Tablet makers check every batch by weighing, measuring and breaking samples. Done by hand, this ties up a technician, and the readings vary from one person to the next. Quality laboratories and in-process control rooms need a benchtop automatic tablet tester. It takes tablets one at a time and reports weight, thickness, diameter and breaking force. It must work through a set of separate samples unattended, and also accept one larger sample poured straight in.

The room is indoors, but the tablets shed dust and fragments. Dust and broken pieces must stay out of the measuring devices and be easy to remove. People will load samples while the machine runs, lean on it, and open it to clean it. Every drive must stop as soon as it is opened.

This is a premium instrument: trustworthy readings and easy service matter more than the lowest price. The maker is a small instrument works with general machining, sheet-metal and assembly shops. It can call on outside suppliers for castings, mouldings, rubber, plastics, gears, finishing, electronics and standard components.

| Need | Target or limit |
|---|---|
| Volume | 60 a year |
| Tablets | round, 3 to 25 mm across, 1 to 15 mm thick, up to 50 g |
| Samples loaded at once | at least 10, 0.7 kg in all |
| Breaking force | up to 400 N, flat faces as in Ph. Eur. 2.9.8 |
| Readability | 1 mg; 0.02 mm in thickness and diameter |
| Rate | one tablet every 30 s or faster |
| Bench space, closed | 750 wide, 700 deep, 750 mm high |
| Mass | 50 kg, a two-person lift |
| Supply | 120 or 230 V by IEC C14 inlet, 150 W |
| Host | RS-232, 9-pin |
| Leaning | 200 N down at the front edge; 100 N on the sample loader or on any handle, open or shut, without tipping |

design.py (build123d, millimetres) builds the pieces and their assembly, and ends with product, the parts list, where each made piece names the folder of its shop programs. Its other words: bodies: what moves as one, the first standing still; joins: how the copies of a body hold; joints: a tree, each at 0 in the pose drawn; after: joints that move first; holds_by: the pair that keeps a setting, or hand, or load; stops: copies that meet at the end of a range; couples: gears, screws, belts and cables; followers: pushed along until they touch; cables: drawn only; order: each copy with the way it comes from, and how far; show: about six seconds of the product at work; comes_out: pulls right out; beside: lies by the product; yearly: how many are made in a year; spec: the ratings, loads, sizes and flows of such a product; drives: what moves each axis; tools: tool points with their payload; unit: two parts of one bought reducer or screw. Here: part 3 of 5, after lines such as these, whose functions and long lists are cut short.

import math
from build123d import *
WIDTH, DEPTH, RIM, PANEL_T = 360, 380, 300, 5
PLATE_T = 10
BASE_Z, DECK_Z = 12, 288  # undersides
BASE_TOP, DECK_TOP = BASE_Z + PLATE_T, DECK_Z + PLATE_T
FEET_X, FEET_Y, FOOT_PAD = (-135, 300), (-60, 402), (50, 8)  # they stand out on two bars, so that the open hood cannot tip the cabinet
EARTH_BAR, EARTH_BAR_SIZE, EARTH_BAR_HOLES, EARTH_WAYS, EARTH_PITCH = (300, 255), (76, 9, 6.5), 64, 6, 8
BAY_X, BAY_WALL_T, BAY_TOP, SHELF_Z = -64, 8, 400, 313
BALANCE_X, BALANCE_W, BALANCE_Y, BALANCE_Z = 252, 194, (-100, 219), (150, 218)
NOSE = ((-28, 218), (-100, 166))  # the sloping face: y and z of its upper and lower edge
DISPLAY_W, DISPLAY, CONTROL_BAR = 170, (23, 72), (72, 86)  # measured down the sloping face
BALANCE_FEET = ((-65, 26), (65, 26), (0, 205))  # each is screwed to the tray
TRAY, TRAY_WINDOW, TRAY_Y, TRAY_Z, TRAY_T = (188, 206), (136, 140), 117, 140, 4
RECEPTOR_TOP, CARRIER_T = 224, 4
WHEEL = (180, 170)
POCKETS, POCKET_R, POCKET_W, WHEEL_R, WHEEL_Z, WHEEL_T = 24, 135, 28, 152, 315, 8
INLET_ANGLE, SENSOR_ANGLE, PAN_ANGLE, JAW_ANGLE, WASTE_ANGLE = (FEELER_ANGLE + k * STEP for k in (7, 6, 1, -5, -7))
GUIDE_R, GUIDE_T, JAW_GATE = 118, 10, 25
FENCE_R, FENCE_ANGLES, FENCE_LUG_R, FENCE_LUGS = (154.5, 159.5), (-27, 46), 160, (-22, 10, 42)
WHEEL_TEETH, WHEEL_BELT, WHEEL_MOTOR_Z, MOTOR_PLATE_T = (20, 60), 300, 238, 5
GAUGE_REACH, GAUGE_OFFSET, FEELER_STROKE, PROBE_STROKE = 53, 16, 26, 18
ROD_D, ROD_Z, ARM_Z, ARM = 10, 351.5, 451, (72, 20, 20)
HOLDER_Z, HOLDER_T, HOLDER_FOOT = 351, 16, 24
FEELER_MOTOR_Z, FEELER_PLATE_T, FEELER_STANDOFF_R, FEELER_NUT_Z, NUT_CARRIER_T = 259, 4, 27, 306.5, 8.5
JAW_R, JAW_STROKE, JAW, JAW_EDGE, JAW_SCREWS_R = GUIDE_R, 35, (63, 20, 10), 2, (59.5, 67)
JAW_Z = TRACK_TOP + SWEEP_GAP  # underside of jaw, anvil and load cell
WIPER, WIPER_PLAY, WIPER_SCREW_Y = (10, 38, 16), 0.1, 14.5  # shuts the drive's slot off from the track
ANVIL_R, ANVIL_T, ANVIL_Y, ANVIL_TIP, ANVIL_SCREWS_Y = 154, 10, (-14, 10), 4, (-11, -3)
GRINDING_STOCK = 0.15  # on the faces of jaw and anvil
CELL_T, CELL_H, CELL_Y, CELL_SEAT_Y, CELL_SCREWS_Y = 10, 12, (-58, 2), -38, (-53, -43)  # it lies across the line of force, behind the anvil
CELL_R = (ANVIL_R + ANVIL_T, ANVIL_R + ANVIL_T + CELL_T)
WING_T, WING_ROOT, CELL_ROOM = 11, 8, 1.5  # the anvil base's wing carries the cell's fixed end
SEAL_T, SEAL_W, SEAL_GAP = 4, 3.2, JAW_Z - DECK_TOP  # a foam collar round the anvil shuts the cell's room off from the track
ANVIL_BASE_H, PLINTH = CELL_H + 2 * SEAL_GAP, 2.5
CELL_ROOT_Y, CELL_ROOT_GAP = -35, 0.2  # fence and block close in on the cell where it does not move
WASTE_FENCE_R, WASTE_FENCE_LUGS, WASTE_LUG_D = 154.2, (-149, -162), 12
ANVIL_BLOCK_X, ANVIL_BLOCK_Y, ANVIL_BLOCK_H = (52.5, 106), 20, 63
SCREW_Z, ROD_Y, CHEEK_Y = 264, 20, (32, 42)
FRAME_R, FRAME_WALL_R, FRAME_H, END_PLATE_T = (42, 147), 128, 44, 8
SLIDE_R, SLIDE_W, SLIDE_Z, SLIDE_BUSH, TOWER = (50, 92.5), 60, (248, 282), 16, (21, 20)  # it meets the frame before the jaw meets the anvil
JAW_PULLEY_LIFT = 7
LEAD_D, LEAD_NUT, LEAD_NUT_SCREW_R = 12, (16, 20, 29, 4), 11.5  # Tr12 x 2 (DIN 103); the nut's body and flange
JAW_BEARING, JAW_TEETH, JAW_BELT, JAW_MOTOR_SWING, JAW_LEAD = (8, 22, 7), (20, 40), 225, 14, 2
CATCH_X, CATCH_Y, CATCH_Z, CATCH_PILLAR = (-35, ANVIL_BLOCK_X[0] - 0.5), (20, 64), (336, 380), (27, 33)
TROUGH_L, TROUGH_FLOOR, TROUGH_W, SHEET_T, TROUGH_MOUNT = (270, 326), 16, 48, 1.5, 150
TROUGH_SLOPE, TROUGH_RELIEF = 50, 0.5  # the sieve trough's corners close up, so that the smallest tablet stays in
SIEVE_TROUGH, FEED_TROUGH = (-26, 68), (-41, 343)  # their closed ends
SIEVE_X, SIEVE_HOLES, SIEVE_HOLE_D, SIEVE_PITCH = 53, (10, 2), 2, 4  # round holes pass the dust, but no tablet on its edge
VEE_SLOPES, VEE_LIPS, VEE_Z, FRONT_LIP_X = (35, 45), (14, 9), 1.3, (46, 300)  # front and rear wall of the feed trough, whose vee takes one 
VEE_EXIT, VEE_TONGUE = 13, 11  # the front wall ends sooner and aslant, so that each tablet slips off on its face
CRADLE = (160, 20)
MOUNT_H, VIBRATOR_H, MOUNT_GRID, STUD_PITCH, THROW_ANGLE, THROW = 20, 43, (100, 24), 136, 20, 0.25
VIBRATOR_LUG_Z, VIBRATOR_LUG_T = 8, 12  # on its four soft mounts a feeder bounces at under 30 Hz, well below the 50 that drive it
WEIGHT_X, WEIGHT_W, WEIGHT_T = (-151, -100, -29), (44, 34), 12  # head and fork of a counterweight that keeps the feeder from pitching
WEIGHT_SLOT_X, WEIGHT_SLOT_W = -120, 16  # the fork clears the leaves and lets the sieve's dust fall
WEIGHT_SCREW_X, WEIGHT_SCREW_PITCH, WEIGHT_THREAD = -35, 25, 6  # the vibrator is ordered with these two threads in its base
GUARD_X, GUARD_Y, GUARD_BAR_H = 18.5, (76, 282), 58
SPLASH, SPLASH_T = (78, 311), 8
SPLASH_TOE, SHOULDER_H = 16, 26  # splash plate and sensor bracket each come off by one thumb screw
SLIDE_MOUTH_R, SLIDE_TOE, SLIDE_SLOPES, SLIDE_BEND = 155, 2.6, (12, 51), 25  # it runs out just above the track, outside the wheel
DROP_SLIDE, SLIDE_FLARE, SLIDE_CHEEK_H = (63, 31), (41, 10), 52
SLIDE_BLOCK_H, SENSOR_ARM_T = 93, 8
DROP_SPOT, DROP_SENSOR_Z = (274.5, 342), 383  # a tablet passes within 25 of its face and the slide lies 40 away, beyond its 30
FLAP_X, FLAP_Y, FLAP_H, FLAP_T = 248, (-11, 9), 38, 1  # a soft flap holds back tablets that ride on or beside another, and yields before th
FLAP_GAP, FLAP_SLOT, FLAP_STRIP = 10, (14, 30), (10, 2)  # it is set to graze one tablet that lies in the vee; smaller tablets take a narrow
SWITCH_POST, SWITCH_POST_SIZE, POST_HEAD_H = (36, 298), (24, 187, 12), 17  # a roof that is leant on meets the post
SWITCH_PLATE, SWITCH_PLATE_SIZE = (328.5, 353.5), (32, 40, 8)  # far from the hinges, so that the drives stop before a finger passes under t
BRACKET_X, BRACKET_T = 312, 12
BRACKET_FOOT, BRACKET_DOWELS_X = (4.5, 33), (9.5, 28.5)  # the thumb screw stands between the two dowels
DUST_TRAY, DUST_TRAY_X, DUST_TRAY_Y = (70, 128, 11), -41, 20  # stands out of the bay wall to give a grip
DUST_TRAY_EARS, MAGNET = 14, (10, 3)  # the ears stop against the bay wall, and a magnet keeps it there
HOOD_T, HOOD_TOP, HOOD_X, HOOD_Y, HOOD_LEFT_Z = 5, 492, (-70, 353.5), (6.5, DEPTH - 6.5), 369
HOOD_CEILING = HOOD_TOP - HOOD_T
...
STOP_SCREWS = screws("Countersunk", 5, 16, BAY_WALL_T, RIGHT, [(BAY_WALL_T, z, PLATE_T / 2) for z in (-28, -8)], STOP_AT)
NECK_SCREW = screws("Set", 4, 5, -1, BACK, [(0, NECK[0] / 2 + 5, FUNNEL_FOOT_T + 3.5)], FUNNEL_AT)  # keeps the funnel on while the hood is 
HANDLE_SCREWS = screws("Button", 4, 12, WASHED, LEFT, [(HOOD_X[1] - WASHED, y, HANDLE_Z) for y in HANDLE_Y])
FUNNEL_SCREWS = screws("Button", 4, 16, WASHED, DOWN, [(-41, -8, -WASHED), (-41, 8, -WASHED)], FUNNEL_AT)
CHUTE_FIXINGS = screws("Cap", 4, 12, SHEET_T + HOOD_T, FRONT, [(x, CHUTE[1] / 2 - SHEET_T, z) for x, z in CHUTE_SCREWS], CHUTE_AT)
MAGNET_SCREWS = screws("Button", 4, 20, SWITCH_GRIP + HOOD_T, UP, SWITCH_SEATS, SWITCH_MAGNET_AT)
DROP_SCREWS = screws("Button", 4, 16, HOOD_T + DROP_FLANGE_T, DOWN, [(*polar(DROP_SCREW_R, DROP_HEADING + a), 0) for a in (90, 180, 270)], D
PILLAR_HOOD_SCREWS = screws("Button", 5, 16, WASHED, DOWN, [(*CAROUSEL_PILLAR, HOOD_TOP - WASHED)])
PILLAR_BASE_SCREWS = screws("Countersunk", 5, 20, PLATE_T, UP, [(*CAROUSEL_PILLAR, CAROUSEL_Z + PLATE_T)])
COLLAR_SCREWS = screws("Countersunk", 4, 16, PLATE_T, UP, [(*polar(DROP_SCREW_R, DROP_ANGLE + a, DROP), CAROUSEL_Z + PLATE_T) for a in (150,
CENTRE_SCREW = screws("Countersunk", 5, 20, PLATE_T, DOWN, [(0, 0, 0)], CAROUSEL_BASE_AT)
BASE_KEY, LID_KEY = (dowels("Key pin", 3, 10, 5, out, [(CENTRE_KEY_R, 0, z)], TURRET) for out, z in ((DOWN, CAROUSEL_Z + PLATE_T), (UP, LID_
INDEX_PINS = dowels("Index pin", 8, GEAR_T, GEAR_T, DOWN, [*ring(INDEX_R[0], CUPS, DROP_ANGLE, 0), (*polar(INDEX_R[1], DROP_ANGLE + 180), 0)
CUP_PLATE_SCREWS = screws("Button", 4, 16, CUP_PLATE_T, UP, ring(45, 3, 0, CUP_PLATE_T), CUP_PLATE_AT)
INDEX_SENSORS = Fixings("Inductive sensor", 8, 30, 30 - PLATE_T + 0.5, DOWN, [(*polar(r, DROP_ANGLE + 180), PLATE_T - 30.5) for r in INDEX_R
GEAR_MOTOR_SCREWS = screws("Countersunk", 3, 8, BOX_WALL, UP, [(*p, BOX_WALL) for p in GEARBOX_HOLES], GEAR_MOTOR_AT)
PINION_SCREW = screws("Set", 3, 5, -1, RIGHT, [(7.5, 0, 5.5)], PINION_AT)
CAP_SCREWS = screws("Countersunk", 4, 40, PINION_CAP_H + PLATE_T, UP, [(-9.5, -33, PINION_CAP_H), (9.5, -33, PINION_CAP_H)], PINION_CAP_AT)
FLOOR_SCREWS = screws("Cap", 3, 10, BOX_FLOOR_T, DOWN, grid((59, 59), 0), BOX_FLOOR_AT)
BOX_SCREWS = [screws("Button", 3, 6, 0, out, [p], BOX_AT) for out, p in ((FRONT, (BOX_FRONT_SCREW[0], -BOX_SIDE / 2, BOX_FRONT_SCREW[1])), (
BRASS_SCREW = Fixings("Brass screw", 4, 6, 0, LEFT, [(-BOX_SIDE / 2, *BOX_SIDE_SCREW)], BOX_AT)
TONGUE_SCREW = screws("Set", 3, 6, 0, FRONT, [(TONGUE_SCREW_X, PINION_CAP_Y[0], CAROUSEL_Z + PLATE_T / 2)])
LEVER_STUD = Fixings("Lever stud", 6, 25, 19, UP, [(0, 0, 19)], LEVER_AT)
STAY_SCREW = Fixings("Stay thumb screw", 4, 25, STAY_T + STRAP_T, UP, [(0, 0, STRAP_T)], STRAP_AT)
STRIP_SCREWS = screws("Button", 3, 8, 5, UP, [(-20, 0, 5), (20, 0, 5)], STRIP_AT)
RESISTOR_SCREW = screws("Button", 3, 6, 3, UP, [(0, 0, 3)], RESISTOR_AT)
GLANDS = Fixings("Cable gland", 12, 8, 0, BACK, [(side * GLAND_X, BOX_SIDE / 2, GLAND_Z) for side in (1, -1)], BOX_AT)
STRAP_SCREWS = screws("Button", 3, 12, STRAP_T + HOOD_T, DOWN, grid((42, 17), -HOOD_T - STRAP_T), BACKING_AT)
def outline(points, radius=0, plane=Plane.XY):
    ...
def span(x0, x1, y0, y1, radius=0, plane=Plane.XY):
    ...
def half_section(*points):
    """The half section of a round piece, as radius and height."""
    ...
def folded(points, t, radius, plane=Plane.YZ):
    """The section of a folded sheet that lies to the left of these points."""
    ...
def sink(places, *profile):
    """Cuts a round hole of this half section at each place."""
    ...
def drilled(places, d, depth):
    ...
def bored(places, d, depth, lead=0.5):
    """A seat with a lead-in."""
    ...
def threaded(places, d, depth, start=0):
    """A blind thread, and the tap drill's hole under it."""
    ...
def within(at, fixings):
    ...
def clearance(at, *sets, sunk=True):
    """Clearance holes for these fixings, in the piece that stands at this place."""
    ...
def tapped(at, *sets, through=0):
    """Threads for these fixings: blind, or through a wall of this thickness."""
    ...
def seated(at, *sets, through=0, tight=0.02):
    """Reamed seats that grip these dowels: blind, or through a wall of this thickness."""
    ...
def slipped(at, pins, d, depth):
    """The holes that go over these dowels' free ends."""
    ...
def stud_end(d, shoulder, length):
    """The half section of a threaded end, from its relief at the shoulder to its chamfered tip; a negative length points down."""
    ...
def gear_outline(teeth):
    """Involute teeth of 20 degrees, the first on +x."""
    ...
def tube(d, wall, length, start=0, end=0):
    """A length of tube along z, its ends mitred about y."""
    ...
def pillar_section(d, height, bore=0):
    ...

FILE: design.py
def make_probe_holder():
    back, top = GAUGE_OFFSET + ARM[1] / 2, ARM_Z - HOLDER_Z
    with BuildPart() as holder:
        with BuildSketch() as shape:
            Polygon((-10, 0), (back, 0), (back, top), (12, top), (12, HOLDER_FOOT), (-10, HOLDER_FOOT), align=None)
            fillet(shape.vertices().sort_by_distance((12, HOLDER_FOOT))[0], 3.5)
        extrude(amount=HOLDER_T)
        bored([aimed((0, HOLDER_FOOT, HOLDER_T / 2), BACK)], 8.02, HOLDER_FOOT, 0.3)  # gauge stem, 8 h6
        tapped(HOLDER_AT, HOLDER_SCREWS)
        tapped(HOLDER_AT, PROBE_SCREW, through=8)
    return holder.part


def make_feeler_foot():
    with BuildPart() as foot:
        revolve(half_section((0, 0), (8, 0), (8, 4), (2.5, 4.5), (2.5, 5), *stud_end(3, 5, 6)), Axis.Z)
    return foot.part


# Crusher
def make_crusher_frame():
    length, wall, axis = FRAME_R[1] - FRAME_R[0], FRAME_WALL_R - FRAME_R[0], SCREW_Z - DECK_Z + FRAME_H
    with BuildPart() as frame:
        extrude(span(0, length, -CHEEK_Y[1], CHEEK_Y[1]), FRAME_H)
        extrude(span(-20, wall, -CHEEK_Y[0], CHEEK_Y[0], 7.5), FRAME_H, mode=Mode.SUBTRACT)
        seat, depth = JAW_BEARING[1] / 2, 2 * JAW_BEARING[2]
        sink([aimed((length, 0, axis), RIGHT)], (seat + 0.5, 0), (seat, -0.5), (seat, -depth), (9, -depth), (9, wall - length))
        bored([aimed((length, side * ROD_Y, axis), RIGHT) for side in (-1, 1)], ROD_D + 0.02, length - wall + 1)
        seated(FRAME_AT, FRAME_DOWELS)
        tapped(FRAME_AT, FRAME_SCREWS, END_PLATE_SCREWS, JAW_PLATE_SCREWS)
        tapped(FRAME_AT, ROD_SCREWS, through=axis)
        tapped(FRAME_AT, LIMIT_SENSORS, through=12)
    return frame.part


def make_crusher_end_plate():
    with BuildPart() as plate:
        extrude(span(-CHEEK_Y[1] - 1, CHEEK_Y[1] + 1, -17, 17, 2), END_PLATE_T)
        bored([(side * ROD_Y, 0, END_PLATE_T) for side in (-1, 1)], ROD_D + 0.02, END_PLATE_T)
        clearance(END_PLATE_AT, END_PLATE_SCREWS)
    return plate.part


def make_guide_rod():
    with BuildPart() as rod:
        revolve(pillar_section(ROD_D, FRAME_R[1] - FRAME_R[0] + END_PLATE_T - 1), Axis.Z)
    return rod.part


def make_jaw_slide():
    length, height, axis = SLIDE_R[1] - SLIDE_R[0], SLIDE_Z[1] - SLIDE_Z[0], SCREW_Z - SLIDE_Z[0]
    with BuildPart() as slide:
        with BuildSketch() as plan:
            Rectangle(length, SLIDE_W, align=(Align.MIN, Align.CENTER))
            fillet(plan.vertices().group_by(Axis.X)[-1], 6)
        extrude(amount=height)
        extrude(span(0, TOWER[0], -TOWER[1] / 2, TOWER[1] / 2), JAW_Z - SLIDE_Z[0])
        extrude(span(0, JAW_R - JAW[0] - SLIDE_R[0], -TOWER[1] / 2, TOWER[1] / 2), JAW_Z + JAW[2] - SLIDE_Z[0])  # takes the jaw's thrust
        bored([aimed((0, side * ROD_Y, axis), LEFT) for side in (-1, 1)], 14, length)
        bored([aimed((0, 0, axis), LEFT)], LEAD_NUT[0] + 0.5, length)
        tapped(SLIDE_AT, JAW_NUT_SCREWS, JAW_SCREWS)
    return slide.part


def jaw_section(play=0, z=0):
    return span(-JAW[1] / 2 - play, JAW[1] / 2 + play, z - play, z + JAW[2] + play, JAW_EDGE + play, Plane.YZ)


def make_jaw():
    with BuildPart() as jaw:
        extrude(jaw_section(), JAW[0])
        clearance(JAW_AT, JAW_SCREWS)
    return jaw.part


def make_jaw_wiper():
    with BuildPart() as wiper:
        Box(*WIPER, align=AHEAD)
        extrude(jaw_section(WIPER_PLAY, JAW_Z - DECK_TOP), WIPER[0], mode=Mode.SUBTRACT)
        clearance(WIPER_AT, WIPER_SCREWS)
    return wiper.part


def anvil(face):
    with BuildPart() as piece:
        extrude(outline([(face, ANVIL_Y[0]), (ANVIL_T, ANVIL_Y[0]), (ANVIL_T, CELL_Y[1]), (ANVIL_TIP, ANVIL_Y[1]), (face, ANVIL_Y[1])]), CELL_H)
        tapped(ANVIL_AT, ANVIL_SCREWS)
    return piece.part


def make_anvil_blank():
    return anvil(-GRINDING_STOCK)


def make_anvil():  # it hangs on the load cell and touches nothing else but its seal
    return anvil(0)


def make_anvil_seal():  # closed-cell sponge, drawn as it is cut; it is squeezed to its gap
    with BuildPart() as seal:
        with BuildSketch():
            add(span(ANVIL_Y[0] - SEAL_W, ANVIL_Y[1] + SEAL_W, -SEAL_W, CELL_H + SEAL_W, 0.5))
            add(span(*ANVIL_Y, 0, CELL_H), mode=Mode.SUBTRACT)
        extrude(amount=SEAL_T)
    return seal.part

def anvil_plan(beyond):
    """A plan whose slanted face is flush with the anvil's, and whose front and right side stand so far beyond the block's."""
    left, right = ANVIL_BLOCK_X[0], ANVIL_BLOCK_X[1] + beyond
    face = [(ANVIL_R - (x - WHEEL[0]) * cos(JAW_ANGLE)) / sin(JAW_ANGLE) + WHEEL[1] - ANVIL_BLOCK_Y for x in (left, right)]
    return outline([(0, -beyond), (right - left, -beyond), (right - left, face[1]), (0, face[0])], 2.5)


def make_anvil_base():  # it comes off from above with cell and anvil
    back, end, side = CELL_R[1] + CELL_ROOM, CELL_Y[1] + CELL_ROOM, ANVIL_Y[1] + SEAL_GAP
    recess = [(JAW_R, CELL_Y[0] - 20), (CELL_R[1], CELL_Y[0] - 20), (CELL_R[1], CELL_SEAT_Y), (back, CELL_SEAT_Y + 4), (back, end), (CELL_R[0] + 1, end),
              (ANVIL_R + ANVIL_TIP + 1, side), (JAW_R, side)]
    with BuildPart() as base:
        with BuildSketch() as foot:
            add(anvil_plan(PLINTH))
            add(span(CELL_R[1], CELL_R[1] + WING_T, CELL_Y[0] - 1, CELL_SEAT_Y + 12, plane=ALONG_JAW))
            fillet(foot.vertices().sort_by_distance(ALONG_JAW.from_local_coords((CELL_R[1] + WING_T, CELL_SEAT_Y + 5)))[0], WING_ROOT)
        extrude(amount=ANVIL_BASE_H)
        extrude(outline(recess, 3.2, ALONG_JAW), ANVIL_BASE_H, mode=Mode.SUBTRACT)
        clearance(ANVIL_BASE_AT, CELL_SCREWS, ANVIL_BASE_SCREWS)
        seated(ANVIL_BASE_AT, ANVIL_DOWEL)
    return base.part


def make_anvil_block():  # the lid of the cell's room; it lifts off with the waste fence
    plan, rib = anvil_plan(0), SEAL_GAP - CELL_ROOT_GAP
    with BuildPart() as block:
        extrude(plan, ANVIL_BLOCK_H - ANVIL_BASE_H)
        chamfer(block.faces().sort_by(Axis.Z)[-1].edges(), 1.5)
        with BuildSketch():
            add(span(CELL_R[0], CELL_R[1] - CELL_ROOT_GAP, CELL_Y[0], CELL_ROOT_Y, plane=ALONG_JAW))
            add(plan, mode=Mode.INTERSECT)
        extrude(amount=rib, dir=DOWN)
        tapped(ANVIL_BLOCK_AT, ANVIL_BLOCK_SCREWS)
        slipped(ANVIL_BLOCK_AT, ANVIL_DOWEL, 4.1, 8)
    return block.part


def make_waste_fence():  # walls the track from the anvil to beyond the waste hole, and shields the load cell
    nose, back, root = ANVIL_Y[0] - SEAL_GAP, CELL_R[0] - CELL_ROOM, CELL_R[0] - CELL_ROOT_GAP
    lugs = [polar(FENCE_LUG_R, angle - JAW_ANGLE) for angle in WASTE_FENCE_LUGS]
    heel = (root, CELL_ROOT_Y - 10)
    shield = [(POCKET_R, nose), polar(30, 90 - JAW_ANGLE, heel), heel, (root, CELL_ROOT_Y), (back, CELL_ROOT_Y + 4), (back, nose)]
    with BuildPart() as fence:
        with BuildSketch() as plan:
            Circle(FENCE_R[1])
            Polygon((0, 0), Vector(*lugs[-1]) * 2, (2 * back, 2 * nose), align=None, mode=Mode.INTERSECT)
            add(span(0, 2 * back, nose, 0), mode=Mode.SUBTRACT)
            Polygon(*shield, align=None)
            with Locations(*lugs):
                Circle(WASTE_LUG_D / 2)
            Circle(WASTE_FENCE_R, mode=Mode.SUBTRACT)
            fillet(plan.vertices().sort_by_distance(shield[4])[0], 3.2)
        extrude(amount=ANVIL_BASE_H)
        fillet(fence.edges().filter_by(Axis.Z).filter_by(lambda edge: abs(edge.distance_to((0, 0, 0)) - FENCE_R[1]) < 0.01), 3.2)
        clearance(WASTE_FENCE_AT, WASTE_FENCE_SCREWS, ANVIL_BLOCK_SCREWS)
    return fence.part


def make_catch_block():
    with BuildPart() as block:
        extrude(span(0, CATCH_X[1] - CATCH_X[0], 0, CATCH_Y[1] - CATCH_Y[0], 2.5), CATCH_Z[1] - CATCH_Z[0])
        chamfer(block.faces().sort_by(Axis.Z)[-1].edges(), 1.5)
        with BuildSketch():
            with Locations((24, 15)):
                SlotOverall(34, 18)  # lets stray tablets through to the dust tray
        extrude(amount=CATCH_Z[1] - CATCH_Z[0], mode=Mode.SUBTRACT)
        tapped(CATCH_AT, CATCH_SCREW)
    return block.part


def make_catch_pillar():
    with BuildPart() as pillar:
        revolve(pillar_section(24, CATCH_Z[0] - DECK_TOP, CLEAR[5]), Axis.Z)
    return pillar.part


def make_jaw_motor_plate():
    with BuildPart() as plate:
        with BuildSketch():
            add(span(JAW_MOTOR[0] - 32, 35, JAW_MOTOR[1] - 32, 22, 3))
            Circle(9.5, mode=Mode.SUBTRACT)  # its rim holds the bearings' outer rings
            with Locations(JAW_MOTOR):
                Circle(NEMA23_PILOT / 2 + 0.15, mode=Mode.SUBTRACT)
            with Locations(*[place.position for place in within(JAW_PLATE_AT * Pos(0, 0, MOTOR_PLATE_T), JAW_PLATE_SCREWS)]):
                SlotCenterToCenter(2, CLEAR[4], rotation=90 - JAW_MOTOR_SWING, mode=Mode.SUBTRACT)  # to tighten the belt
        extrude(amount=MOTOR_PLATE_T)
        tapped(JAW_PLATE_AT, JAW_MOTOR_SCREWS, through=MOTOR_PLATE_T)
    return plate.part


# Feeders
def make_sieve_trough():
    rise, start = (TROUGH_W - TROUGH_FLOOR) / 2 * tan(TROUGH_SLOPE), 2 * SHEET_T + TROUGH_RELIEF
    ear, shoulder = (TROUGH_FLOOR / 2 + z / tan(TROUGH_SLOPE) for z in (SHEET_T, start))
    with BuildPart() as piece:
        vee = [(-TROUGH_W / 2, rise), (-TROUGH_FLOOR / 2, 0), (TROUGH_FLOOR / 2, 0), (TROUGH_W / 2, rise)]
        extrude(folded(vee, SHEET_T, SHEET_T, Plane.YZ.offset(start)), TROUGH_L[0] - start)
        extrude(folded([(0, rise), (0, 0), (start + 1, 0)], SHEET_T, SHEET_T, Plane.XZ), TROUGH_FLOOR / 2 - 2, both=True)
        for wall in ([vee[0], (-ear, SHEET_T)], [(ear, SHEET_T), vee[-1]]):
            extrude(folded(wall, SHEET_T, SHEET_T, Plane.YZ.offset(start)), -SHEET_T)
        end_wall = [(shoulder, start), vee[-1], vee[0], (-shoulder, start)]
        extrude(outline(end_wall, plane=Plane.YZ), SHEET_T)
        with BuildSketch():
            with Locations((SIEVE_X, 0)), GridLocations(SIEVE_PITCH, SIEVE_PITCH, *SIEVE_HOLES):
                Circle(SIEVE_HOLE_D / 2)
        extrude(amount=SHEET_T, mode=Mode.SUBTRACT)
        drilled([place.position for place in within(TROUGHS_AT[0], STUDS[0])], 3, SHEET_T)
    return piece.part


def vee_points():
    """The underside of the feed trough, from its front lip to its rear one."""
    half = TROUGH_W / 2
    front, rear = (half * tan(slope) for slope in VEE_SLOPES)
    return [(-half, front + VEE_LIPS[0]), (-half, front), (0, 0), (half, rear), (half, rear + VEE_LIPS[1])]


def make_feed_trough():
    vee, length = vee_points(), TROUGH_L[1] - VEE_EXIT
    low, high = 2 * SHEET_T * tan(sum(VEE_SLOPES) / 2), math.hypot(*vee[1]) - 2 * SHEET_T * tan(45 - VEE_SLOPES[0] / 2)  # where the bends end on the front wall
    front_wall = Plane((0, 0, 0), x_dir=RIGHT, z_dir=(0, -sin(VEE_SLOPES[0]), -cos(VEE_SLOPES[0])))
    with BuildPart() as trough:
        extrude(folded(vee[1:], SHEET_T, SHEET_T), length)
        extrude(span(0, length, high, high + 5, plane=front_wall), -SHEET_T, mode=Mode.SUBTRACT)
        extrude(folded(vee, SHEET_T, SHEET_T, Plane.YZ.offset(FRONT_LIP_X[0])), FRONT_LIP_X[1] - FRONT_LIP_X[0])
        extrude(folded([polar(low, VEE_SLOPES[1]), *vee[3:]], SHEET_T, SHEET_T, Plane.YZ.offset(length)), VEE_EXIT)
        extrude(outline([(length, low), (length + VEE_TONGUE, high), (length, high)], plane=front_wall), -SHEET_T)
    return trough.part


def make_trough_end():
    vee = vee_points()
    with BuildPart() as end:
        extrude(outline([*vee[1:], (0, vee[-1][1])], SHEET_T), SHEET_T)
    return end.part


def make_trough_cradle():
    length, half = CRADLE[0], CRADLE[1] / 2
    front, rear = (VEE_Z + (half - SHEET_T) * tan(slope) for slope in VEE_SLOPES)
    with BuildPart() as cradle:
        extrude(folded([(-half, front), (-half, 0), (half, 0), (half, rear)], SHEET_T, SHEET_T, Plane.YZ.offset(TROUGH_MOUNT - length / 2)), length)
        drilled([place.position for place in within(TROUGHS_AT[1], STUDS[1])], 3, SHEET_T)
    return cradle.part


def make_counterweight():  # with it the whole trough throws forward, its closed end too
    with BuildPart() as weight:
        with BuildSketch() as plan:
            for end, width in zip(WEIGHT_X[1:], WEIGHT_W):
                add(span(WEIGHT_X[0], end, -width / 2, width / 2))
            add(span(WEIGHT_SLOT_X, WEIGHT_X[2], -WEIGHT_SLOT_W / 2, WEIGHT_SLOT_W / 2), mode=Mode.SUBTRACT)
            fillet(plan.vertices(), 2)
        extrude(amount=WEIGHT_T)
        clearance(WEIGHTS_AT[0], WEIGHT_SCREWS[0])
    return weight.part


def make_dust_tray():
    (width, length, height), ears = DUST_TRAY, DUST_TRAY_EARS
    with BuildPart() as tray:
        extrude(folded([(-width / 2, ears), (-width / 2, 0), (width / 2, 0), (width / 2, ears)], 1, 1, Plane.YZ.offset(3)), length - 6)
        extrude(folded([(0, ears), (0, 0), (length, 0), (length, ears)], 1, 1, Plane.XZ), width / 2 - 3, both=True)
        extrude(span(0, length, -width / 2, DUST_TRAY_X - BAY_X, plane=Plane.XY.offset(height)), ears, mode=Mode.SUBTRACT)
    return tray.part


def make_guard_bar():
    with BuildPart() as bar:
        extrude(span(0, GUARD_Y[1] - GUARD_Y[0], 0, GUARD_BAR_H, 1), PLATE_T)
        tapped(GUARD_BAR_AT, GUARD_BAR_SCREWS)
        tapped(GUARD_BAR_AT, GUARD_SCREWS, through=PLATE_T)
    return bar.part


def make_trough_guard():
    with BuildPart() as guard:
        extrude(folded([polar(24, 35, (-SHEET_T, 10)), (-SHEET_T, 10), (-SHEET_T, -18)], SHEET_T, SHEET_T), GUARD_Y[1] - GUARD_Y[0])
        clearance(GUARD_AT, GUARD_SCREWS)
    return guard.part


def make_splash_plate():
    shape = [(0, SHOULDER_H), (-SPLASH_TOE, SHOULDER_H), (-SPLASH_TOE, 0), (22, 0), (22, 34), (154, 34), (154, 70), (113, 70), (113, 100), (84, 100), (84, 80), (59, 80), (59, 100), (0, 100)]
    with BuildPart() as plate:
        extrude(outline(shape, 2), SPLASH_T)
        clearance(SPLASH_AT, SPLASH_SCREW)
        slipped(SPLASH_AT, SPLASH_DOWEL, 4.1, 10)
    return plate.part


def make_drop_slide():
    (length, width), (flat, steep) = DROP_SLIDE, SLIDE_SLOPES
    plan = [(0, -width / 2), (length, -width / 2), (length, width / 2 + SLIDE_FLARE[1]), (SLIDE_FLARE[0], width / 2 + SLIDE_FLARE[1]), (0, width / 2)]
    with BuildPart() as slide:
        with BuildSketch(Plane.XZ):
            with BuildLine():
                knee = JernArc((0, SLIDE_TOE), polar(1, flat), SLIDE_BEND, steep - flat) @ 1
                top = knee.Y + (length - 2 - knee.X) * tan(steep)
                Polyline(knee, (length - 2, top), (length, top), (length, 0), (0, 0), (0, SLIDE_TOE))
            make_face()
        extrude(amount=width, both=True)
        extrude(outline(plan), top, mode=Mode.INTERSECT)
        tapped(DROP_SLIDE_AT, DROP_SLIDE_SCREWS, SLIDE_CHEEK_SCREWS)
    return slide.part


def make_slide_cheek():
    length = math.hypot(*SLIDE_FLARE)
    with BuildPart() as cheek:
        extrude(outline([(0, 0.5), (length, 0.5), (length, SLIDE_CHEEK_H), (14, SLIDE_CHEEK_H), (0, 30)], 1), SHEET_T)
        clearance(SLIDE_CHEEK_AT, SLIDE_CHEEK_SCREWS)
    return cheek.part


def make_slide_block():
    with BuildPart() as block:
        extrude(outline([(0, 0), (DROP_SLIDE[0], 0), (DROP_SLIDE[0], SLIDE_BLOCK_H), (28, SLIDE_BLOCK_H), (0, 35)], 1), PLATE_T)
        tapped(SLIDE_BLOCK_AT, SLIDE_BLOCK_SCREWS, SENSOR_ARM_SCREWS)
        clearance(SLIDE_BLOCK_AT, DROP_SLIDE_SCREWS)
    return block.part


def make_sensor_arm():
    along_trough = Plane(SENSOR_ARM_AT.inverse() * Pos(0, FEED_TROUGH[1], DECK_TOP + SLIDE_BLOCK_H))
    with BuildPart() as arm:
        with BuildSketch():
            add(span(31, 52, -DROP_SLIDE[1] / 2 - PLATE_T, 17, 2))
            add(span(FLAP_X, DROP_SPOT[0] + 4.5, *FLAP_Y, plane=along_trough))
        extrude(amount=SENSOR_ARM_T)
        clearance(SENSOR_ARM_AT, SENSOR_ARM_SCREWS)
        tapped(SENSOR_ARM_AT, DROP_SENSOR, through=SENSOR_ARM_T)
        tapped(SENSOR_ARM_AT, FLAP_SCREW)
    return arm.part


def make_separating_flap():
    with BuildPart() as flap:
        with BuildSketch():
            add(span(*FLAP_Y, 0, FLAP_H, 1))
            with Locations((sum(FLAP_Y) / 2, sum(FLAP_SLOT) / 2)):
                SlotCenterToCenter(FLAP_SLOT[1] - FLAP_SLOT[0], CLEAR[4], rotation=90, mode=Mode.SUBTRACT)
        extrude(amount=FLAP_T)
    return flap.part


def make_flap_strip():
    with BuildPart() as strip:
        extrude(span(*FLAP_Y, -FLAP_STRIP[0] / 2, FLAP_STRIP[0] / 2, 1), FLAP_STRIP[1])
        clearance(FLAP_STRIP_AT, FLAP_SCREW)
    return strip.part


def make_sensor_bracket():
    reach, (toe, heel) = SENSOR[0] - BRACKET_X - 8, BRACKET_FOOT
    over_fence = [(0, GUIDE_T + 2), (toe, GUIDE_T + 2), (toe, 0)]
    with BuildPart() as bracket:
        extrude(outline([*over_fence, (heel, 0), (heel, SHOULDER_H), (10, SHOULDER_H), (10, 42), (-12, 42), (-12, 54), (reach, 54), (reach, 30), (0, 30)], 2), BRACKET_T)
        clearance(BRACKET_AT, BRACKET_SCREW)
        slipped(BRACKET_AT, BRACKET_DOWELS, 4.1, 10)
        tapped(BRACKET_AT, TABLET_SENSOR, through=24)
    return bracket.part


def make_switch_post():
    with BuildPart() as post:
        extrude(span(0, SWITCH_POST_SIZE[0], 0, SWITCH_POST_SIZE[1], 2), SWITCH_POST_SIZE[2])
        tapped(SWITCH_POST_AT, SWITCH_POST_SCREWS)
        tapped(SWITCH_POST_AT, POST_HEAD, through=SWITCH_POST_SIZE[2])
    return post.part


def make_switch_plate():
    with BuildPart() as plate:
        extrude(span(-SWITCH_PLATE_SIZE[0] / 2, SWITCH_PLATE_SIZE[0] / 2, 0, SWITCH_PLATE_SIZE[1], 2), SWITCH_PLATE_SIZE[2])
        tapped(SWITCH_PLATE_AT, SWITCH_PLATE_SCREWS)
        tapped(SWITCH_PLATE_AT, SWITCH_SCREWS, through=SWITCH_PLATE_SIZE[2])
    return plate.part


# Hood and funnel
def make_hood_shell():
    arch = [(HOOD_X[1], DECK_TOP - HOOD_TOP), (HOOD_X[1], 0), (HOOD_X[0], 0), (HOOD_X[0], HOOD_LEFT_Z - HOOD_TOP)]
    with BuildPart() as shell:
        extrude(folded(arch, HOOD_T, HOOD_T, Plane.XZ), HOOD_Y[0] - HOOD_Y[1])
        drilled([(FUNNEL[0], FUNNEL[1] - HOOD_Y[0], 0)], 34, HOOD_T)
        drilled([(DROP[0], DROP[1] - HOOD_Y[0], 0)], 36, HOOD_T)
        drilled(within(HOOD_AT, LOCK_SCREWS), 5, 2 * LOCK_SCREWS.length)
        clearance(HOOD_AT, HANDLE_SCREWS, FUNNEL_SCREWS, DROP_SCREWS, PILLAR_HOOD_SCREWS, STRAP_SCREWS, MOVING_LEAF_SCREWS, HINGE_BAR_SCREWS)
    return shell.part


def hood_end_outline(ear=False):
    left, right, top, wall = HOOD_X[0] + HOOD_T, HOOD_X[1] - HOOD_T, HOOD_CEILING - DECK_TOP, BAY_TOP - DECK_TOP
    side, knee, (x, z) = PANEL_T + 1, left + 13, (HOOD_EAR[0], HOOD_EAR[1] - DECK_TOP)
    slant = [(x, wall + knee - x), (x, z), (side, z)] if ear else [(side, wall + knee - side)]
    with BuildSketch() as end:
        Polygon((side, 0), (right, 0), (right, top), (left, top), (left, wall), (knee, wall), *slant, align=None)
        fillet(end.vertices().group_by(Axis.Y)[-1] + [end.vertices().sort_by_distance(corner)[0] for corner in slant], HOOD_T)
    return end.sketch


def make_hood_front():
    with BuildPart() as end:
        extrude(hood_end_outline(ear=True), HOOD_T)
        clearance(HOOD_ENDS_AT[0], CHEEK_PANEL_SCREWS[0])
    return end.part


def make_hood_rear():
    with BuildPart() as end:
        extrude(hood_end_outline(), HOOD_T)
        clearance(HOOD_ENDS_AT[1], CHUTE_FIXINGS, CHEEK_PANEL_SCREWS[1], MAGNET_SCREWS)
    return end.part


def make_hinge_bar():
    with BuildPart() as bar:
        extrude(span(*HINGE_BAR_Y, 0, HINGE_BAR_Z[1] - HINGE_BAR_Z[0], 2), HINGE_BAR_T)
        tapped(HINGE_BAR_AT, MOVING_LEAF_SCREWS, HINGE_BAR_SCREWS, through=HINGE_BAR_T)
        tapped(HINGE_BAR_AT, *CHEEK_BAR_SCREWS)
    return bar.part


def hinge_cheek(end, edge):
    """A plate on this end of the hinge bar; its edge runs on from the bar's lower corner at the hood's wall."""
    with BuildPart() as cheek:
        extrude(outline([(x, z - DECK_TOP) for x, z in [(HOOD_X[0] + HOOD_T, HINGE_BAR_Z[0]), *edge]], 2), HINGE_CHEEK_T)
        clearance(HINGE_CHEEKS_AT[end], CHEEK_BAR_SCREWS[end])
        tapped(HINGE_CHEEKS_AT[end], CHEEK_PANEL_SCREWS[end], through=HINGE_CHEEK_T)
    return cheek.part


def make_front_hinge_cheek():  # it slants down behind the angle plate
    wall, (low, high), half = HOOD_X[0] + HOOD_T, HINGE_BAR_Z, HINGE_CHEEK_W / 2
    under, over = (polar(half, angle, polar(half, -45, HINGE_CHEEK_BOLTS[0][1])) for angle in (225, 45))
    return hinge_cheek(0, [(sum(under) - low, low), under, over, (sum(over) - high, high), (wall, high)])


def make_rear_hinge_cheek():  # it stands upright, clear of the feed trough
    right, top = (reach + HINGE_CHEEK_W / 2 for reach in HINGE_CHEEK_BOLTS[1][1])
    return hinge_cheek(1, [(right, HINGE_BAR_Z[0]), (right, top), (HOOD_X[0] + HOOD_T, top)])


def make_hinge_spacer():
    with BuildPart() as spacer:
        extrude(span(-HINGE_SIDE / 2, -1, -HINGE_SIDE / 2, HINGE_SIDE / 2, 3), HINGE_SPACER_T)
        clearance(HINGE_SPACERS_AT[0], FIXED_LEAF_SCREWS)
    return spacer.part


def make_hood_stop():  # the open hood's left wall lies on its sloping face
    root = polar(HINGE_BARREL / 2, HOOD_OPENS, (HINGE_X - BAY_X, 0))
    near, far = (polar(reach, HOOD_OPENS + 90, root) for reach in STOP_FACE)
    with BuildPart() as stop:
        extrude(outline([(0, -STOP_FOOT[1]), (0, -2), (-STOP_FOOT[0], -2), near, far, (far[0], 4), (-STOP_FOOT[0], -STOP_FOOT[1])], 1.5), PLATE_T)
        tapped(STOP_AT, STOP_SCREWS)
    return stop.part


def make_handle():
    width = HANDLE_Y[1] - HANDLE_Y[0]
    with BuildPart() as handle:
        with BuildLine() as path:
            FilletPolyline((0, 0), (0, -HANDLE_OUT), (width, -HANDLE_OUT), (width, 0), radius=HANDLE_BEND)
        with BuildSketch(Plane.XZ):
            Circle(HANDLE_D / 2)
        sweep(path=path.line)
        tapped(HANDLE_AT, HANDLE_SCREWS)
    return handle.part


def make_funnel_foot():
    with BuildPart() as foot:
        extrude(span(-54, 28, -27, 27, 4), FUNNEL_FOOT_T)
        extrude(span(-54, -30, -15, 15), 26)
        bored([(0, 0, FUNNEL_FOOT_T)], 44, FUNNEL_FOOT_T)
        tapped(FUNNEL_AT, FUNNEL_SCREWS)
    return foot.part


def make_funnel_collar():
    seat, bore, t = NECK_Z - HOOD_TOP, NECK[0] / 2 + 0.25, FUNNEL_FOOT_T
    with BuildPart() as collar:
        revolve(half_section((17, 0), (21.5, 0), (22.04, 1), (22.04, t), (26, t), (26, t + 6.5), (24, t + 8.5), (bore + 0.7, t + 8.5), (bore, t + 7.5), (bore, seat), (17, seat)), Axis.Z)
        tapped(FUNNEL_AT, NECK_SCREW, through=7)
    return collar.part


def make_funnel_neck():
    return tube(*NECK)


def make_funnel_cone():
    r, top = NECK[0] / 2, NECK[0] / 2 + CONE_H * tan(CONE_ANGLE)
    with BuildPart() as cone:
        revolve(folded([(r - 3, 0), (r, 0), (top, CONE_H)], CONE_T, 1.6, Plane.XZ), Axis.Z)
    return cone.part


def make_funnel_chute():
    length, width, height = CHUTE
    with BuildPart() as chute:
        extrude(folded([(-width / 2, height), (-width / 2, 0), (width / 2, 0), (width / 2, height)], SHEET_T, SHEET_T), length)
        extrude(outline([(0, 0), (length, 0), *CHUTE_EDGE], plane=Plane.XZ), width, both=True, mode=Mode.INTERSECT)
        clearance(CHUTE_AT, CHUTE_FIXINGS)
        drilled([aimed((x, -width / 2, z), FRONT) for x, z in CHUTE_SCREWS], 8, SHEET_T)  # way for the screws and their key
    return chute.part


def make_drop_collar():
    top = CAROUSEL_Z - HOOD_TOP
    with BuildPart() as collar:
        revolve(half_section((18, 0), (39, 0), (39, 9), (42, 9), (42, 20), (40, 22), (40, top), (24, top)), Axis.Z)
        tapped(DROP_COLLAR_AT, DROP_SCREWS, COLLAR_SCREWS)
    return collar.part

def make_drop_flange():
    with BuildPart() as flange:
        with BuildSketch():
            Circle(39)
            Circle(18, mode=Mode.SUBTRACT)
        extrude(amount=DROP_FLANGE_T)
        clearance(DROP_FLANGE_AT, DROP_SCREWS)
    return flange.part


def make_drop_tube():
    return tube(*DROP_TUBE, start=DROP_SLOPE - 90, end=DROP_SLOPE - 90)


def make_landing_cover():
    r, mouth = DROP_TUBE[0] / 2 - DROP_TUBE[1], point(LANDING_AT.inverse() * DROP_TUBE_AT, 0, 0, DROP_TUBE[2])
    with BuildPart() as cover:
        with BuildSketch():
            add(span(-TROUGH_W / 2, TROUGH_W / 2, 0, LANDING_L, 4))
            with Locations(tuple(mouth[:2])):
                Ellipse(r / sin(DROP_SLOPE), r, rotation=DROP_HEADING, mode=Mode.SUBTRACT)
        extrude(amount=LANDING_T)
    return cover.part


# Carousel
def make_carousel_base():
    (x0, x1), y0 = (x - CAROUSEL[0] for x in PINION_CAP_X), PINION_CAP_Y[0] - CAROUSEL[1]
    with BuildPart() as base:
        with BuildSketch():
            Circle(CAROUSEL_R)
            add(span(x0, x1, y0, 0, 1.5))
            with Locations(polar(CUP_R, DROP_ANGLE)):
                Circle(CUP[0] / 2 - CUP[1], mode=Mode.SUBTRACT)
            with Locations((PINION[0] - CAROUSEL[0], PINION[1] - CAROUSEL[1])):
                Circle(13, mode=Mode.SUBTRACT)
        extrude(amount=PLATE_T)
        clearance(CAROUSEL_BASE_AT, PILLAR_BASE_SCREWS, COLLAR_SCREWS, CENTRE_SCREW, CAP_SCREWS)
        tapped(CAROUSEL_BASE_AT, INDEX_SENSORS, through=PLATE_T)
        tapped(CAROUSEL_BASE_AT, TONGUE_SCREW)
        slipped(CAROUSEL_BASE_AT, BASE_KEY, 3.1, 5.5)
    return base.part


def make_carousel_pillar():
    with BuildPart() as pillar:
        revolve(pillar_section(24, CAROUSEL_Z - HOOD_TOP, 5 - PITCH[5]), Axis.Z)
        tapped(Pos(*CAROUSEL_PILLAR, HOOD_TOP), PILLAR_HOOD_SCREWS, PILLAR_BASE_SCREWS)
    return pillar.part


def make_centre_pin_blank():
    r, top = CENTRE_D / 2 - 0.03, LID_Z - CAROUSEL_Z - PLATE_T
    with BuildPart() as pin:
        revolve(half_section((0, 0), (r, 0), (r, top - 0.7), (r - 0.7, top), *stud_end(8, top, 22)), Axis.Z)
        tapped(CENTRE_PIN_AT, CENTRE_SCREW)
    return pin.part


def make_centre_pin():  # the magazine lies on its bush by its weight, with a millimetre of float under the lid
    with BuildPart() as pin:
        add(make_centre_pin_blank())
        seated(CENTRE_PIN_AT, BASE_KEY, LID_KEY)
    return pin.part


def cup_places(z):
    return ring(CUP_R, CUPS, DROP_ANGLE, z)


def rim_gear(shape):
    recess, bore = BUSH_FLANGE[0] / 2 + 0.25, CAROUSEL_BUSH[0] / 2
    with BuildPart() as gear:
        extrude(shape, GEAR_T, dir=UP)
        drilled(cup_places(GEAR_T), CUP[0] - 2 * CUP[1], GEAR_T)
        seated(GEAR_AT, INDEX_PINS, through=GEAR_T, tight=0.05)
        sink([aimed((0, 0, 0), DOWN)], (recess, 0), (recess, -BUSH_RECESS), (bore, -BUSH_RECESS), (bore, -GEAR_T))
        tapped(GEAR_AT, CUP_PLATE_SCREWS, through=GEAR_T)
    return gear.part


def make_rim_gear_blank():
    return rim_gear(Face(Wire.make_circle(MODULE * (RIM_TEETH + 2) / 2)))


def make_rim_gear():
    return rim_gear(gear_outline(RIM_TEETH))


def make_cup_plate():
    with BuildPart() as plate:
        Cylinder(CAROUSEL_R - 3, CUP_PLATE_T, align=LOW)
        chamfer(plate.faces().sort_by(Axis.Z)[-1].edges(), 1)
        drilled(cup_places(CUP_PLATE_T), CUP[0] + 0.4, CUP_PLATE_T)
        drilled([(0, 0, CUP_PLATE_T)], CAROUSEL_BUSH[0] + 3, CUP_PLATE_T)
        clearance(CUP_PLATE_AT, CUP_PLATE_SCREWS)
    return plate.part


def make_cup():
    return tube(*CUP)


def make_lid():
    with BuildPart() as lid:
        Cylinder(LID_R, PLATE_T, align=LOW)
        chamfer(lid.faces().sort_by(Axis.Z)[-1].edges(), 1.5)
        drilled([(0, 0, PLATE_T)], 8.1, PLATE_T)
        drilled([(CENTRE_KEY_R, 0, PLATE_T)], LID_KEY.d + 0.1, PLATE_T)  # sets the filling funnel over a cup
        bored([(*polar(CUP_R, FILL_ANGLE), PLATE_T)], 44, PLATE_T)
    return lid.part


def make_filling_funnel():
    with BuildPart() as funnel:
        revolve(half_section((19, -8), (21.5, -8), (21.95, -7.5), (21.95, 0), (24, 0), (37, 24), (39, 24), (39, 30), (36, 30), (19, 0)), Axis.Z)
    return funnel.part


def pinion(shape):
    with BuildPart() as wheel:
        Cylinder(8, 10, align=LOW)
        extrude(shape.moved(Pos(0, 0, 10)), 14, dir=UP)
        bored([aimed((0, 0, 0), DOWN)], 6.02, 24, 0.4)
        tapped(PINION_AT, PINION_SCREW, through=8)
    return wheel.part


def make_pinion_blank():
    return pinion(Face(Wire.make_circle(MODULE * (PINION_TEETH + 2) / 2)))


def make_pinion():
    return pinion(gear_outline(PINION_TEETH))


def make_motor_box():
    half, room = BOX_SIDE / 2, BOX_SIDE / 2 - BOX_WALL
    with BuildPart() as box:
        extrude(span(-half, half, -half, half), BOX_H)
        extrude(span(-room, room, -room, room, 11), BOX_H - BOX_WALL, mode=Mode.SUBTRACT)
        drilled([(PINION[0] - BOX[0], PINION[1] - BOX[1], BOX_H)], 12.3, BOX_WALL)
        clearance(BOX_AT, GEAR_MOTOR_SCREWS)
        tapped(BOX_AT, FLOOR_SCREWS)
        tapped(BOX_AT, CAP_SCREWS, BOX_SCREWS[1], through=BOX_WALL)
        tapped(BOX_AT, LEVER_STUD, STAY_SCREW, GLANDS, BOX_SCREWS[0], BRASS_SCREW, through=BOX_WALL + 4)
    return box.part


def make_box_floor():
    with BuildPart() as floor:
        extrude(span(-BOX_SIDE / 2, BOX_SIDE / 2, -BOX_SIDE / 2, BOX_SIDE / 2, 1), BOX_FLOOR_T)
        clearance(BOX_FLOOR_AT, FLOOR_SCREWS)
        tapped(BOX_FLOOR_AT, STRIP_SCREWS, RESISTOR_SCREW, through=BOX_FLOOR_T)
    return floor.part


def make_pinion_cap():
    with BuildPart() as cap:
        extrude(span(*(x - PINION[0] for x in PINION_CAP_X), *(y - PINION[1] for y in PINION_CAP_Y), 1.5), PINION_CAP_H)
        chamfer(cap.faces().sort_by(Axis.Z)[-1].edges(), 0.7)
        extrude(span(-14, 14, -14, 30, 7), PINION_CAP_H - 6, mode=Mode.SUBTRACT)
        clearance(PINION_CAP_AT, CAP_SCREWS)
    return cap.part


def make_lever():  # a fixed grip on a steel stud
    with BuildPart() as lever:
        revolve(half_section((0, 0), (5.5, 0), (7, LEVER_L - 2), (6, LEVER_L), (0, LEVER_L)), Axis.Z)
        threaded([aimed((0, 0, 0), DOWN)], LEVER_STUD.d, LEVER_STUD.grip + 2)
    return lever.part


def make_stay_block():
    with BuildPart() as block:
        extrude(span(-STAY_SIZE[0] / 2, STAY_SIZE[0] / 2, -STAY_SIZE[1] / 2, STAY_SIZE[1] / 2, 1), STAY_T)
        clearance(STAY_AT, STAY_SCREW)
    return block.part


def make_stay_strap():
    x, y = BACKING[0] - STAY[0], BACKING[1] - STAY[1]
    w, h, front, top = BACKING_SIZE[0] / 2, BACKING_SIZE[1] / 2, -STAY_SIZE[0] / 2, STAY_SIZE[1] / 2
    with BuildPart() as strap:
        extrude(outline([(front, -top), (x - w - 8, -top), (x - w, y - h), (x + w, y - h), (x + w, y + h), (x - w + 8, top), (front, top)], 2), STRAP_T)
        clearance(STRAP_AT, STAY_SCREW, STRAP_SCREWS)
    return strap.part


def make_backing_plate():
    with BuildPart() as plate:
        with BuildSketch():
            RectangleRounded(*BACKING_SIZE[:2], 2)
        extrude(amount=BACKING_SIZE[2])
        tapped(BACKING_AT, STRAP_SCREWS, through=BACKING_SIZE[2])
    return plate.part


# Bought parts
def turned(*points):
    with BuildPart() as piece:
        revolve(half_section(*points), Axis.Z)
    return piece.part


def bush(bore, d, length, start=0):
    return turned((bore / 2, start), (d / 2, start), (d / 2, start + length), (bore / 2, start + length))


def shank(d, length):
    return [(0, -length), (0.38 * d, -length), (d / 2, 0.12 * d - length)]


def hexagon(across):
    with BuildSketch() as sketch:
        RegularPolygon(across / 2, 6, major_radius=False)
    return sketch.sketch


def make_screw(kind, d, length):
    r, height = d / 2, 0
    if kind == "Cap":
        height = d
        head = [(r, 0), (CAP_HEAD[d] / 2, 0), (CAP_HEAD[d] / 2, 0.9 * d), (CAP_HEAD[d] / 2 - 0.1 * d, d)]
    elif kind == "Button":
        across, height = BUTTON_HEAD[d]
        head = [(r, 0), (across / 2, 0), (across / 2, 0.15 * height), (0.38 * across, 0.65 * height), (0.23 * across, height)]
    else:
        head = [(r, -0.62 * d), (1.12 * d, 0)] if kind == "Countersunk" else [(r, 0)]
    with BuildPart() as screw:
        revolve(half_section(*shank(d, length), *head, (0, height)), Axis.Z)
        extrude(hexagon(KEY[kind][d]).moved(Pos(0, 0, height)), -0.45 * d, mode=Mode.SUBTRACT)
    return screw.part


def make_nut(d, across, height):
    with BuildPart() as nut:
        extrude(hexagon(across), height)
        drilled([(0, 0, height)], d, height)
    return nut.part


def make_lock_nut(d, across, height, overall):
    with BuildPart() as nut:
        extrude(hexagon(across), height)
        Cylinder(0.45 * across, overall, align=LOW)
        drilled([(0, 0, overall)], d, overall)
    return nut.part


def make_standoff(d, across, height, stud, depth, socket=None):
    with BuildPart() as standoff:
        extrude(hexagon(across), height)
        Cylinder(d / 2, stud, align=HIGH)
        drilled([(0, 0, height)], socket or d, depth)
    return standoff.part


def make_levelling_foot():
    r, neck = FOOT_PAD[0] / 2, BASE_Z - FOOT_PAD[1]
    return turned(*shank(8, FEET.length), (4, 0), (7, 0), (7, neck), (r - 3, neck), (r, neck + 3), (r, BASE_Z), (0, BASE_Z))


def make_rubber_mount(d, height, stud, depth):
    return turned(*shank(4, stud), (2, 0), (d / 2, 0), (d / 2, height), (2, height), (2, height - depth), (0, height - depth))


def make_thumb_screw(length):
    return turned(*shank(4, length), (2, 0), (4, 0), (4, 5), (7, 5), (7, 9), (6, 10), (0, 10))


def make_earth_tag():
    with BuildPart() as tag:
        Cylinder(4, 1, align=LOW)
        Box(10, 4, 1, align=AHEAD)
        with Locations((8, 0, 0)):
            Box(8, 4, 4, align=AHEAD)
        drilled([(0, 0, 1)], 4.3, 1)
    return tag.part


def make_dowel(d, length):
    return turned((0, 0), (0.4 * d, 0), (d / 2, 0.1 * d), (d / 2, length - 0.1 * d), (0.4 * d, length), (0, length))


def make_earth_bar():
    with BuildPart() as bar:
        Box(*EARTH_BAR_SIZE, align=LOW)
        with Locations((0, 0, EARTH_BAR_SIZE[2])):
            with GridLocations(EARTH_PITCH, 0, EARTH_WAYS, 1):
                Cylinder(3, 4, align=LOW)  # clamping screws
        clearance(EARTH_BAR_AT, EARTH_BAR_SCREWS)
    return bar.part


def make_hinge_leaf(side, low, high):
    """A leaf whose barrel reaches from low to high along the pin."""
    half, r = HINGE_SIDE / 2, HINGE_BARREL / 2
    with BuildPart() as leaf:
        with BuildSketch() as plate:
            add(span(*sorted((side * (r + 0.3), side * half)), -half, half))
            fillet(plate.vertices().sort_by(lambda corner: side * corner.X)[-2:], 3)
            add(span(*sorted((0, side * (r + 1))), low, high))
        extrude(amount=HINGE_LEAF)
        with Locations(aimed((0, low, r), BACK)):
            Cylinder(r, high - low, align=LOW)
            Cylinder(HINGE_PIN / 2 + 0.02, high - low, align=LOW, mode=Mode.SUBTRACT)
        clearance(HINGES_AT[0], FIXED_LEAF_SCREWS, MOVING_LEAF_SCREWS)
    return leaf.part


def make_hinge_pin():
    with BuildPart() as pin:
        with Locations(aimed((0, 0, HINGE_BARREL / 2), BACK)):
            Cylinder(HINGE_PIN / 2, HINGE_SIDE - 1)
    return pin.part


def make_load_cell():
    with BuildPart() as cell:
        extrude(span(0, CELL_T, *CELL_Y), CELL_H)
        drilled([aimed((CELL_T / 2, (CELL_SEAT_Y + ANVIL_Y[0]) / 2, z), out) for z, out in ((0, DOWN), (CELL_H, UP))], 7, 1)  # sealed pockets over the gauges
        clearance(CELL_AT, ANVIL_SCREWS)
        tapped(CELL_AT, CELL_SCREWS, through=CELL_T)
    return cell.part


def make_outer_ring(bore, d, width):
    inner = bore / 2 + 0.16 * (d - bore)
    return turned((inner + 0.1, 0.3), (d / 2 - 2, 0.3), (d / 2 - 2, 0), (d / 2, 0), (d / 2, width), (d / 2 - 2, width), (d / 2 - 2, width - 0.3), (inner + 0.1, width - 0.3))


def make_inner_ring(bore, d, width):
    return bush(bore, round(bore + 0.32 * (d - bore), 1), width)


def make_circlip():
    with BuildPart() as clip:
        with BuildSketch():
            Circle(9.6)
            Circle(7.15, mode=Mode.SUBTRACT)
            add(span(0, 10, -1, 1), mode=Mode.SUBTRACT)
        extrude(amount=1)
    return clip.part


def make_stepper():
    half = NEMA23_SIDE / 2
    with BuildPart() as motor:
        extrude(span(-half, half, -half, half, 4), -5)
        extrude(span(-half, half, 9.5 - half, half - 9.5, 2), -56)
        extrude(span(9.5 - half, half - 9.5, -half, half, 2), -56)
        Cylinder(NEMA23_PILOT / 2, 1.6, align=LOW)
        drilled(grid((NEMA23_HOLES,) * 2, 0), 5.1, 5)
        drilled([(0, 0, 1.6)], NEMA23_SHAFT + 0.06, 12)
    return motor.part


def make_flatted_shaft(d, start, end, flat):
    with BuildPart() as shaft:
        revolve(half_section((0, start), (d / 2, start), (d / 2, end - 0.4), (d / 2 - 0.4, end), (0, end)), Axis.Z)
        with Locations((d / 2 - 0.5, 0, end - flat)):
            Box(1, d, flat, align=AHEAD, mode=Mode.SUBTRACT)
    return shaft.part


def make_pulley(teeth, bore, hub):
    tip = teeth * BELT_PITCH / (2 * math.pi) - 0.38
    with BuildPart() as pulley:
        with BuildSketch(Plane.XY.offset(PULLEY_HUB)):
            Circle(tip)
            with PolarLocations(tip, teeth):
                Polygon((0.2, 1.1), (-1.28, 0.6), (-1.28, -0.6), (0.2, -1.1), align=None, mode=Mode.SUBTRACT)
        extrude(amount=PULLEY_L - PULLEY_HUB)
        with Locations((0, 0, PULLEY_HUB), (0, 0, PULLEY_L - 1.2)):
            Cylinder(tip + 2.3, 1.2, align=LOW)
        Cylinder(hub / 2, PULLEY_HUB, align=LOW)
        drilled([(0, 0, PULLEY_L)], bore, PULLEY_L)
        drilled([aimed((hub / 2, 0, PULLEY_HUB / 2), RIGHT)], 3, hub / 2)
    return pulley.part


def make_belt(teeth, length):
    r1, r2 = (n * BELT_PITCH / (2 * math.pi) for n in teeth)
    centres = belt_centres(teeth, length)
    lean = math.asin((r1 - r2) / centres)
    run, wrap = centres * math.cos(lean), r2 * (math.pi - 2 * lean)

    def on_loop(s, h):
        """The point that lies s along the pitch line and h outside it."""
        if s < run:
            return (r1 + h) * math.sin(lean) + s * math.cos(lean), (r1 + h) * math.cos(lean) - s * math.sin(lean)
        if s < run + wrap:
            return polar(r2 + h, 90 - math.degrees(lean + (s - run) / r2), (centres, 0))
        if s < 2 * run + wrap:
            x, y = on_loop(2 * run + wrap - s - 1e-9, h)
            return x, -y
        return polar(r1 + h, math.degrees(lean - (s - 2 * run - wrap) / r1) - 90)

    tooth = ((-0.9, -0.38), (-0.45, -1.5), (0.45, -1.5), (0.9, -0.38))
    (x1, y1), (x2, y2) = on_loop(0, 0.8), on_loop(run, 0.8)
    with BuildPart() as belt:
        with BuildSketch():
            with BuildLine():
                Line((x1, y1), (x2, y2))
                ThreePointArc((x2, y2), (centres + r2 + 0.8, 0), (x2, -y2))
                Line((x2, -y2), (x1, -y1))
                ThreePointArc((x1, -y1), (-r1 - 0.8, 0), (x1, y1))
            make_face()
            Polygon(*[on_loop((k + 0.5) * BELT_PITCH + u, h) for k in range(length // BELT_PITCH) for u, h in tooth][::-1], align=None, mode=Mode.SUBTRACT)
        extrude(amount=BELT_W / 2, both=True)
    return belt.part


def make_feeler_motor():
    half = NEMA17_SIDE / 2
    with BuildPart() as motor:
        extrude(span(-half, half, -half, half, 4), -34)
        Cylinder(NEMA17_PILOT / 2, 2, align=LOW)
        drilled(grid((NEMA17_HOLES,) * 2, 0), 3, 4.5)
        drilled([(0, 0, 2)], 8.06, 12)
    return motor.part


def make_feeler_nut():
    end = FEELER_NUT_Z - FEELER_STROKE - FEELER_MOTOR_Z - 2  # its sleeve meets the motor at the stroke's end
    with BuildPart() as nut:
        revolve(half_section((4.05, -end), (5.1, -end), (5.1, -3.5), (11, -3.5), (11, 0), (5.1, 0), (5.1, 1.5), (4.05, 1.5)), Axis.Z)
        tapped(NUT_CARRIER_AT, FEELER_NUT_SCREWS, through=3.5)
    return nut.part


def make_lead_screw():
    start, shoulder, end = SLIDE_R[0] - 6, FRAME_R[1] - 2 * JAW_BEARING[2], FRAME_R[1] + JAW_PULLEY_LIFT
    with BuildPart() as screw:
        revolve(half_section((0, start), (LEAD_D / 2 - 1, start), (LEAD_D / 2, start + 1), (LEAD_D / 2, shoulder), (4, shoulder), (4, end), (0, end)), Axis.Z)
        add(make_flatted_shaft(NEMA23_SHAFT, end, end + 20, 19))
    return screw.part


def make_lead_nut():
    (d, length, flange, t), bore = LEAD_NUT, LEAD_D / 2 + 0.05
    with BuildPart() as nut:
        revolve(half_section((bore, -t), (flange / 2, -t), (flange / 2, 0), (d / 2, 0), (d / 2, length), (bore, length)), Axis.Z)
        clearance(LEAD * Pos(0, 0, SLIDE_R[0]), JAW_NUT_SCREWS)
    return nut.part


def make_gear_motor():
    with BuildPart() as motor:
        with Locations((0, -7, 0)):
            Cylinder(18.5, 24, align=HIGH)
            Cylinder(17.25, 54.8, align=HIGH)
        with Locations((-11, -7, -54.8), (11, -7, -54.8)):
            Box(0.5, 3, 6, align=HIGH)
        Cylinder(6, 6, align=LOW)
        drilled([(0, 0, 6)], 6.06, 12)
        tapped(GEAR_MOTOR_AT, GEAR_MOTOR_SCREWS, through=3)
    return motor.part


def leaf_packs(thickness, width):
    with BuildPart(mode=Mode.PRIVATE) as packs:
        with Locations(*[Pos(x, 0, VIBRATOR_LUG_Z + 4) * Rot(0, -THROW_ANGLE, 0) for x in (-41, 47)]):
            Box(thickness, width, 28, align=LOW)
    return packs.part


def make_vibrator_base():
    with BuildPart() as base:
        extrude(span(-60, 60, -16, 16, 2, Plane.XY.offset(VIBRATOR_LUG_Z)), VIBRATOR_LUG_T)
        extrude(span(-42, 42, -16, 16), VIBRATOR_LUG_Z)
        extrude(span(-26, 22, -14, 14, 3), 31)  # magnet
        add(leaf_packs(3 + 2 * THROW, 15), mode=Mode.SUBTRACT)
        drilled([aimed(p, DOWN) for p in grid(MOUNT_GRID, VIBRATOR_LUG_Z)], 4, 8)
        tapped(VIBRATORS_AT[0], WEIGHT_SCREWS[0], through=WEIGHT_THREAD)
    return base.part


def make_vibrator_rail():
    with BuildPart() as rail:
        extrude(span(-75, 75, -8, 8, 2, Plane.XY.offset(VIBRATOR_H)), -8)
        add(leaf_packs(3, 14))
        drilled([(k * STUD_PITCH / 2, 0, VIBRATOR_H) for k in (-1, 1)], CLEAR[3], 8)
    return rail.part


def nose_field(limits):
    return span(-DISPLAY_W / 2, DISPLAY_W / 2, -limits[1], -limits[0], plane=Plane(NOSE_AT))


def make_balance():
    floor, height = BALANCE_Z[0], BALANCE_Z[1] - BALANCE_Z[0]
    side = [(BALANCE_Y[0], 0), (BALANCE_Y[1], 0), (BALANCE_Y[1], height), *((y, z - floor) for y, z in NOSE)]
    with BuildPart() as balance:
        extrude(outline(side, plane=Plane.YZ), BALANCE_W / 2, both=True)
        fillet(balance.edges(), 2)
        extrude(nose_field((DISPLAY[0], CONTROL_BAR[1])), -1.5, mode=Mode.SUBTRACT)
        with Locations(*BALANCE_FEET):
            Cylinder(9, floor - TRAY_Z - TRAY_T, align=HIGH)
        tapped(BALANCE_AT, BALANCE_SCREWS, through=10)
        with Locations((0, PAN[1], height)):
            Cylinder(8, RECEPTOR_TOP - BALANCE_Z[1], align=LOW)
        tapped(BALANCE_AT, CARRIER_SCREW, through=6)
    return balance.part


def make_nose_insert(limits, thickness):
    with BuildPart() as insert:
        extrude(nose_field(limits).moved(Pos(Plane(NOSE_AT).z_dir * -1.5)), thickness)
    return insert.part
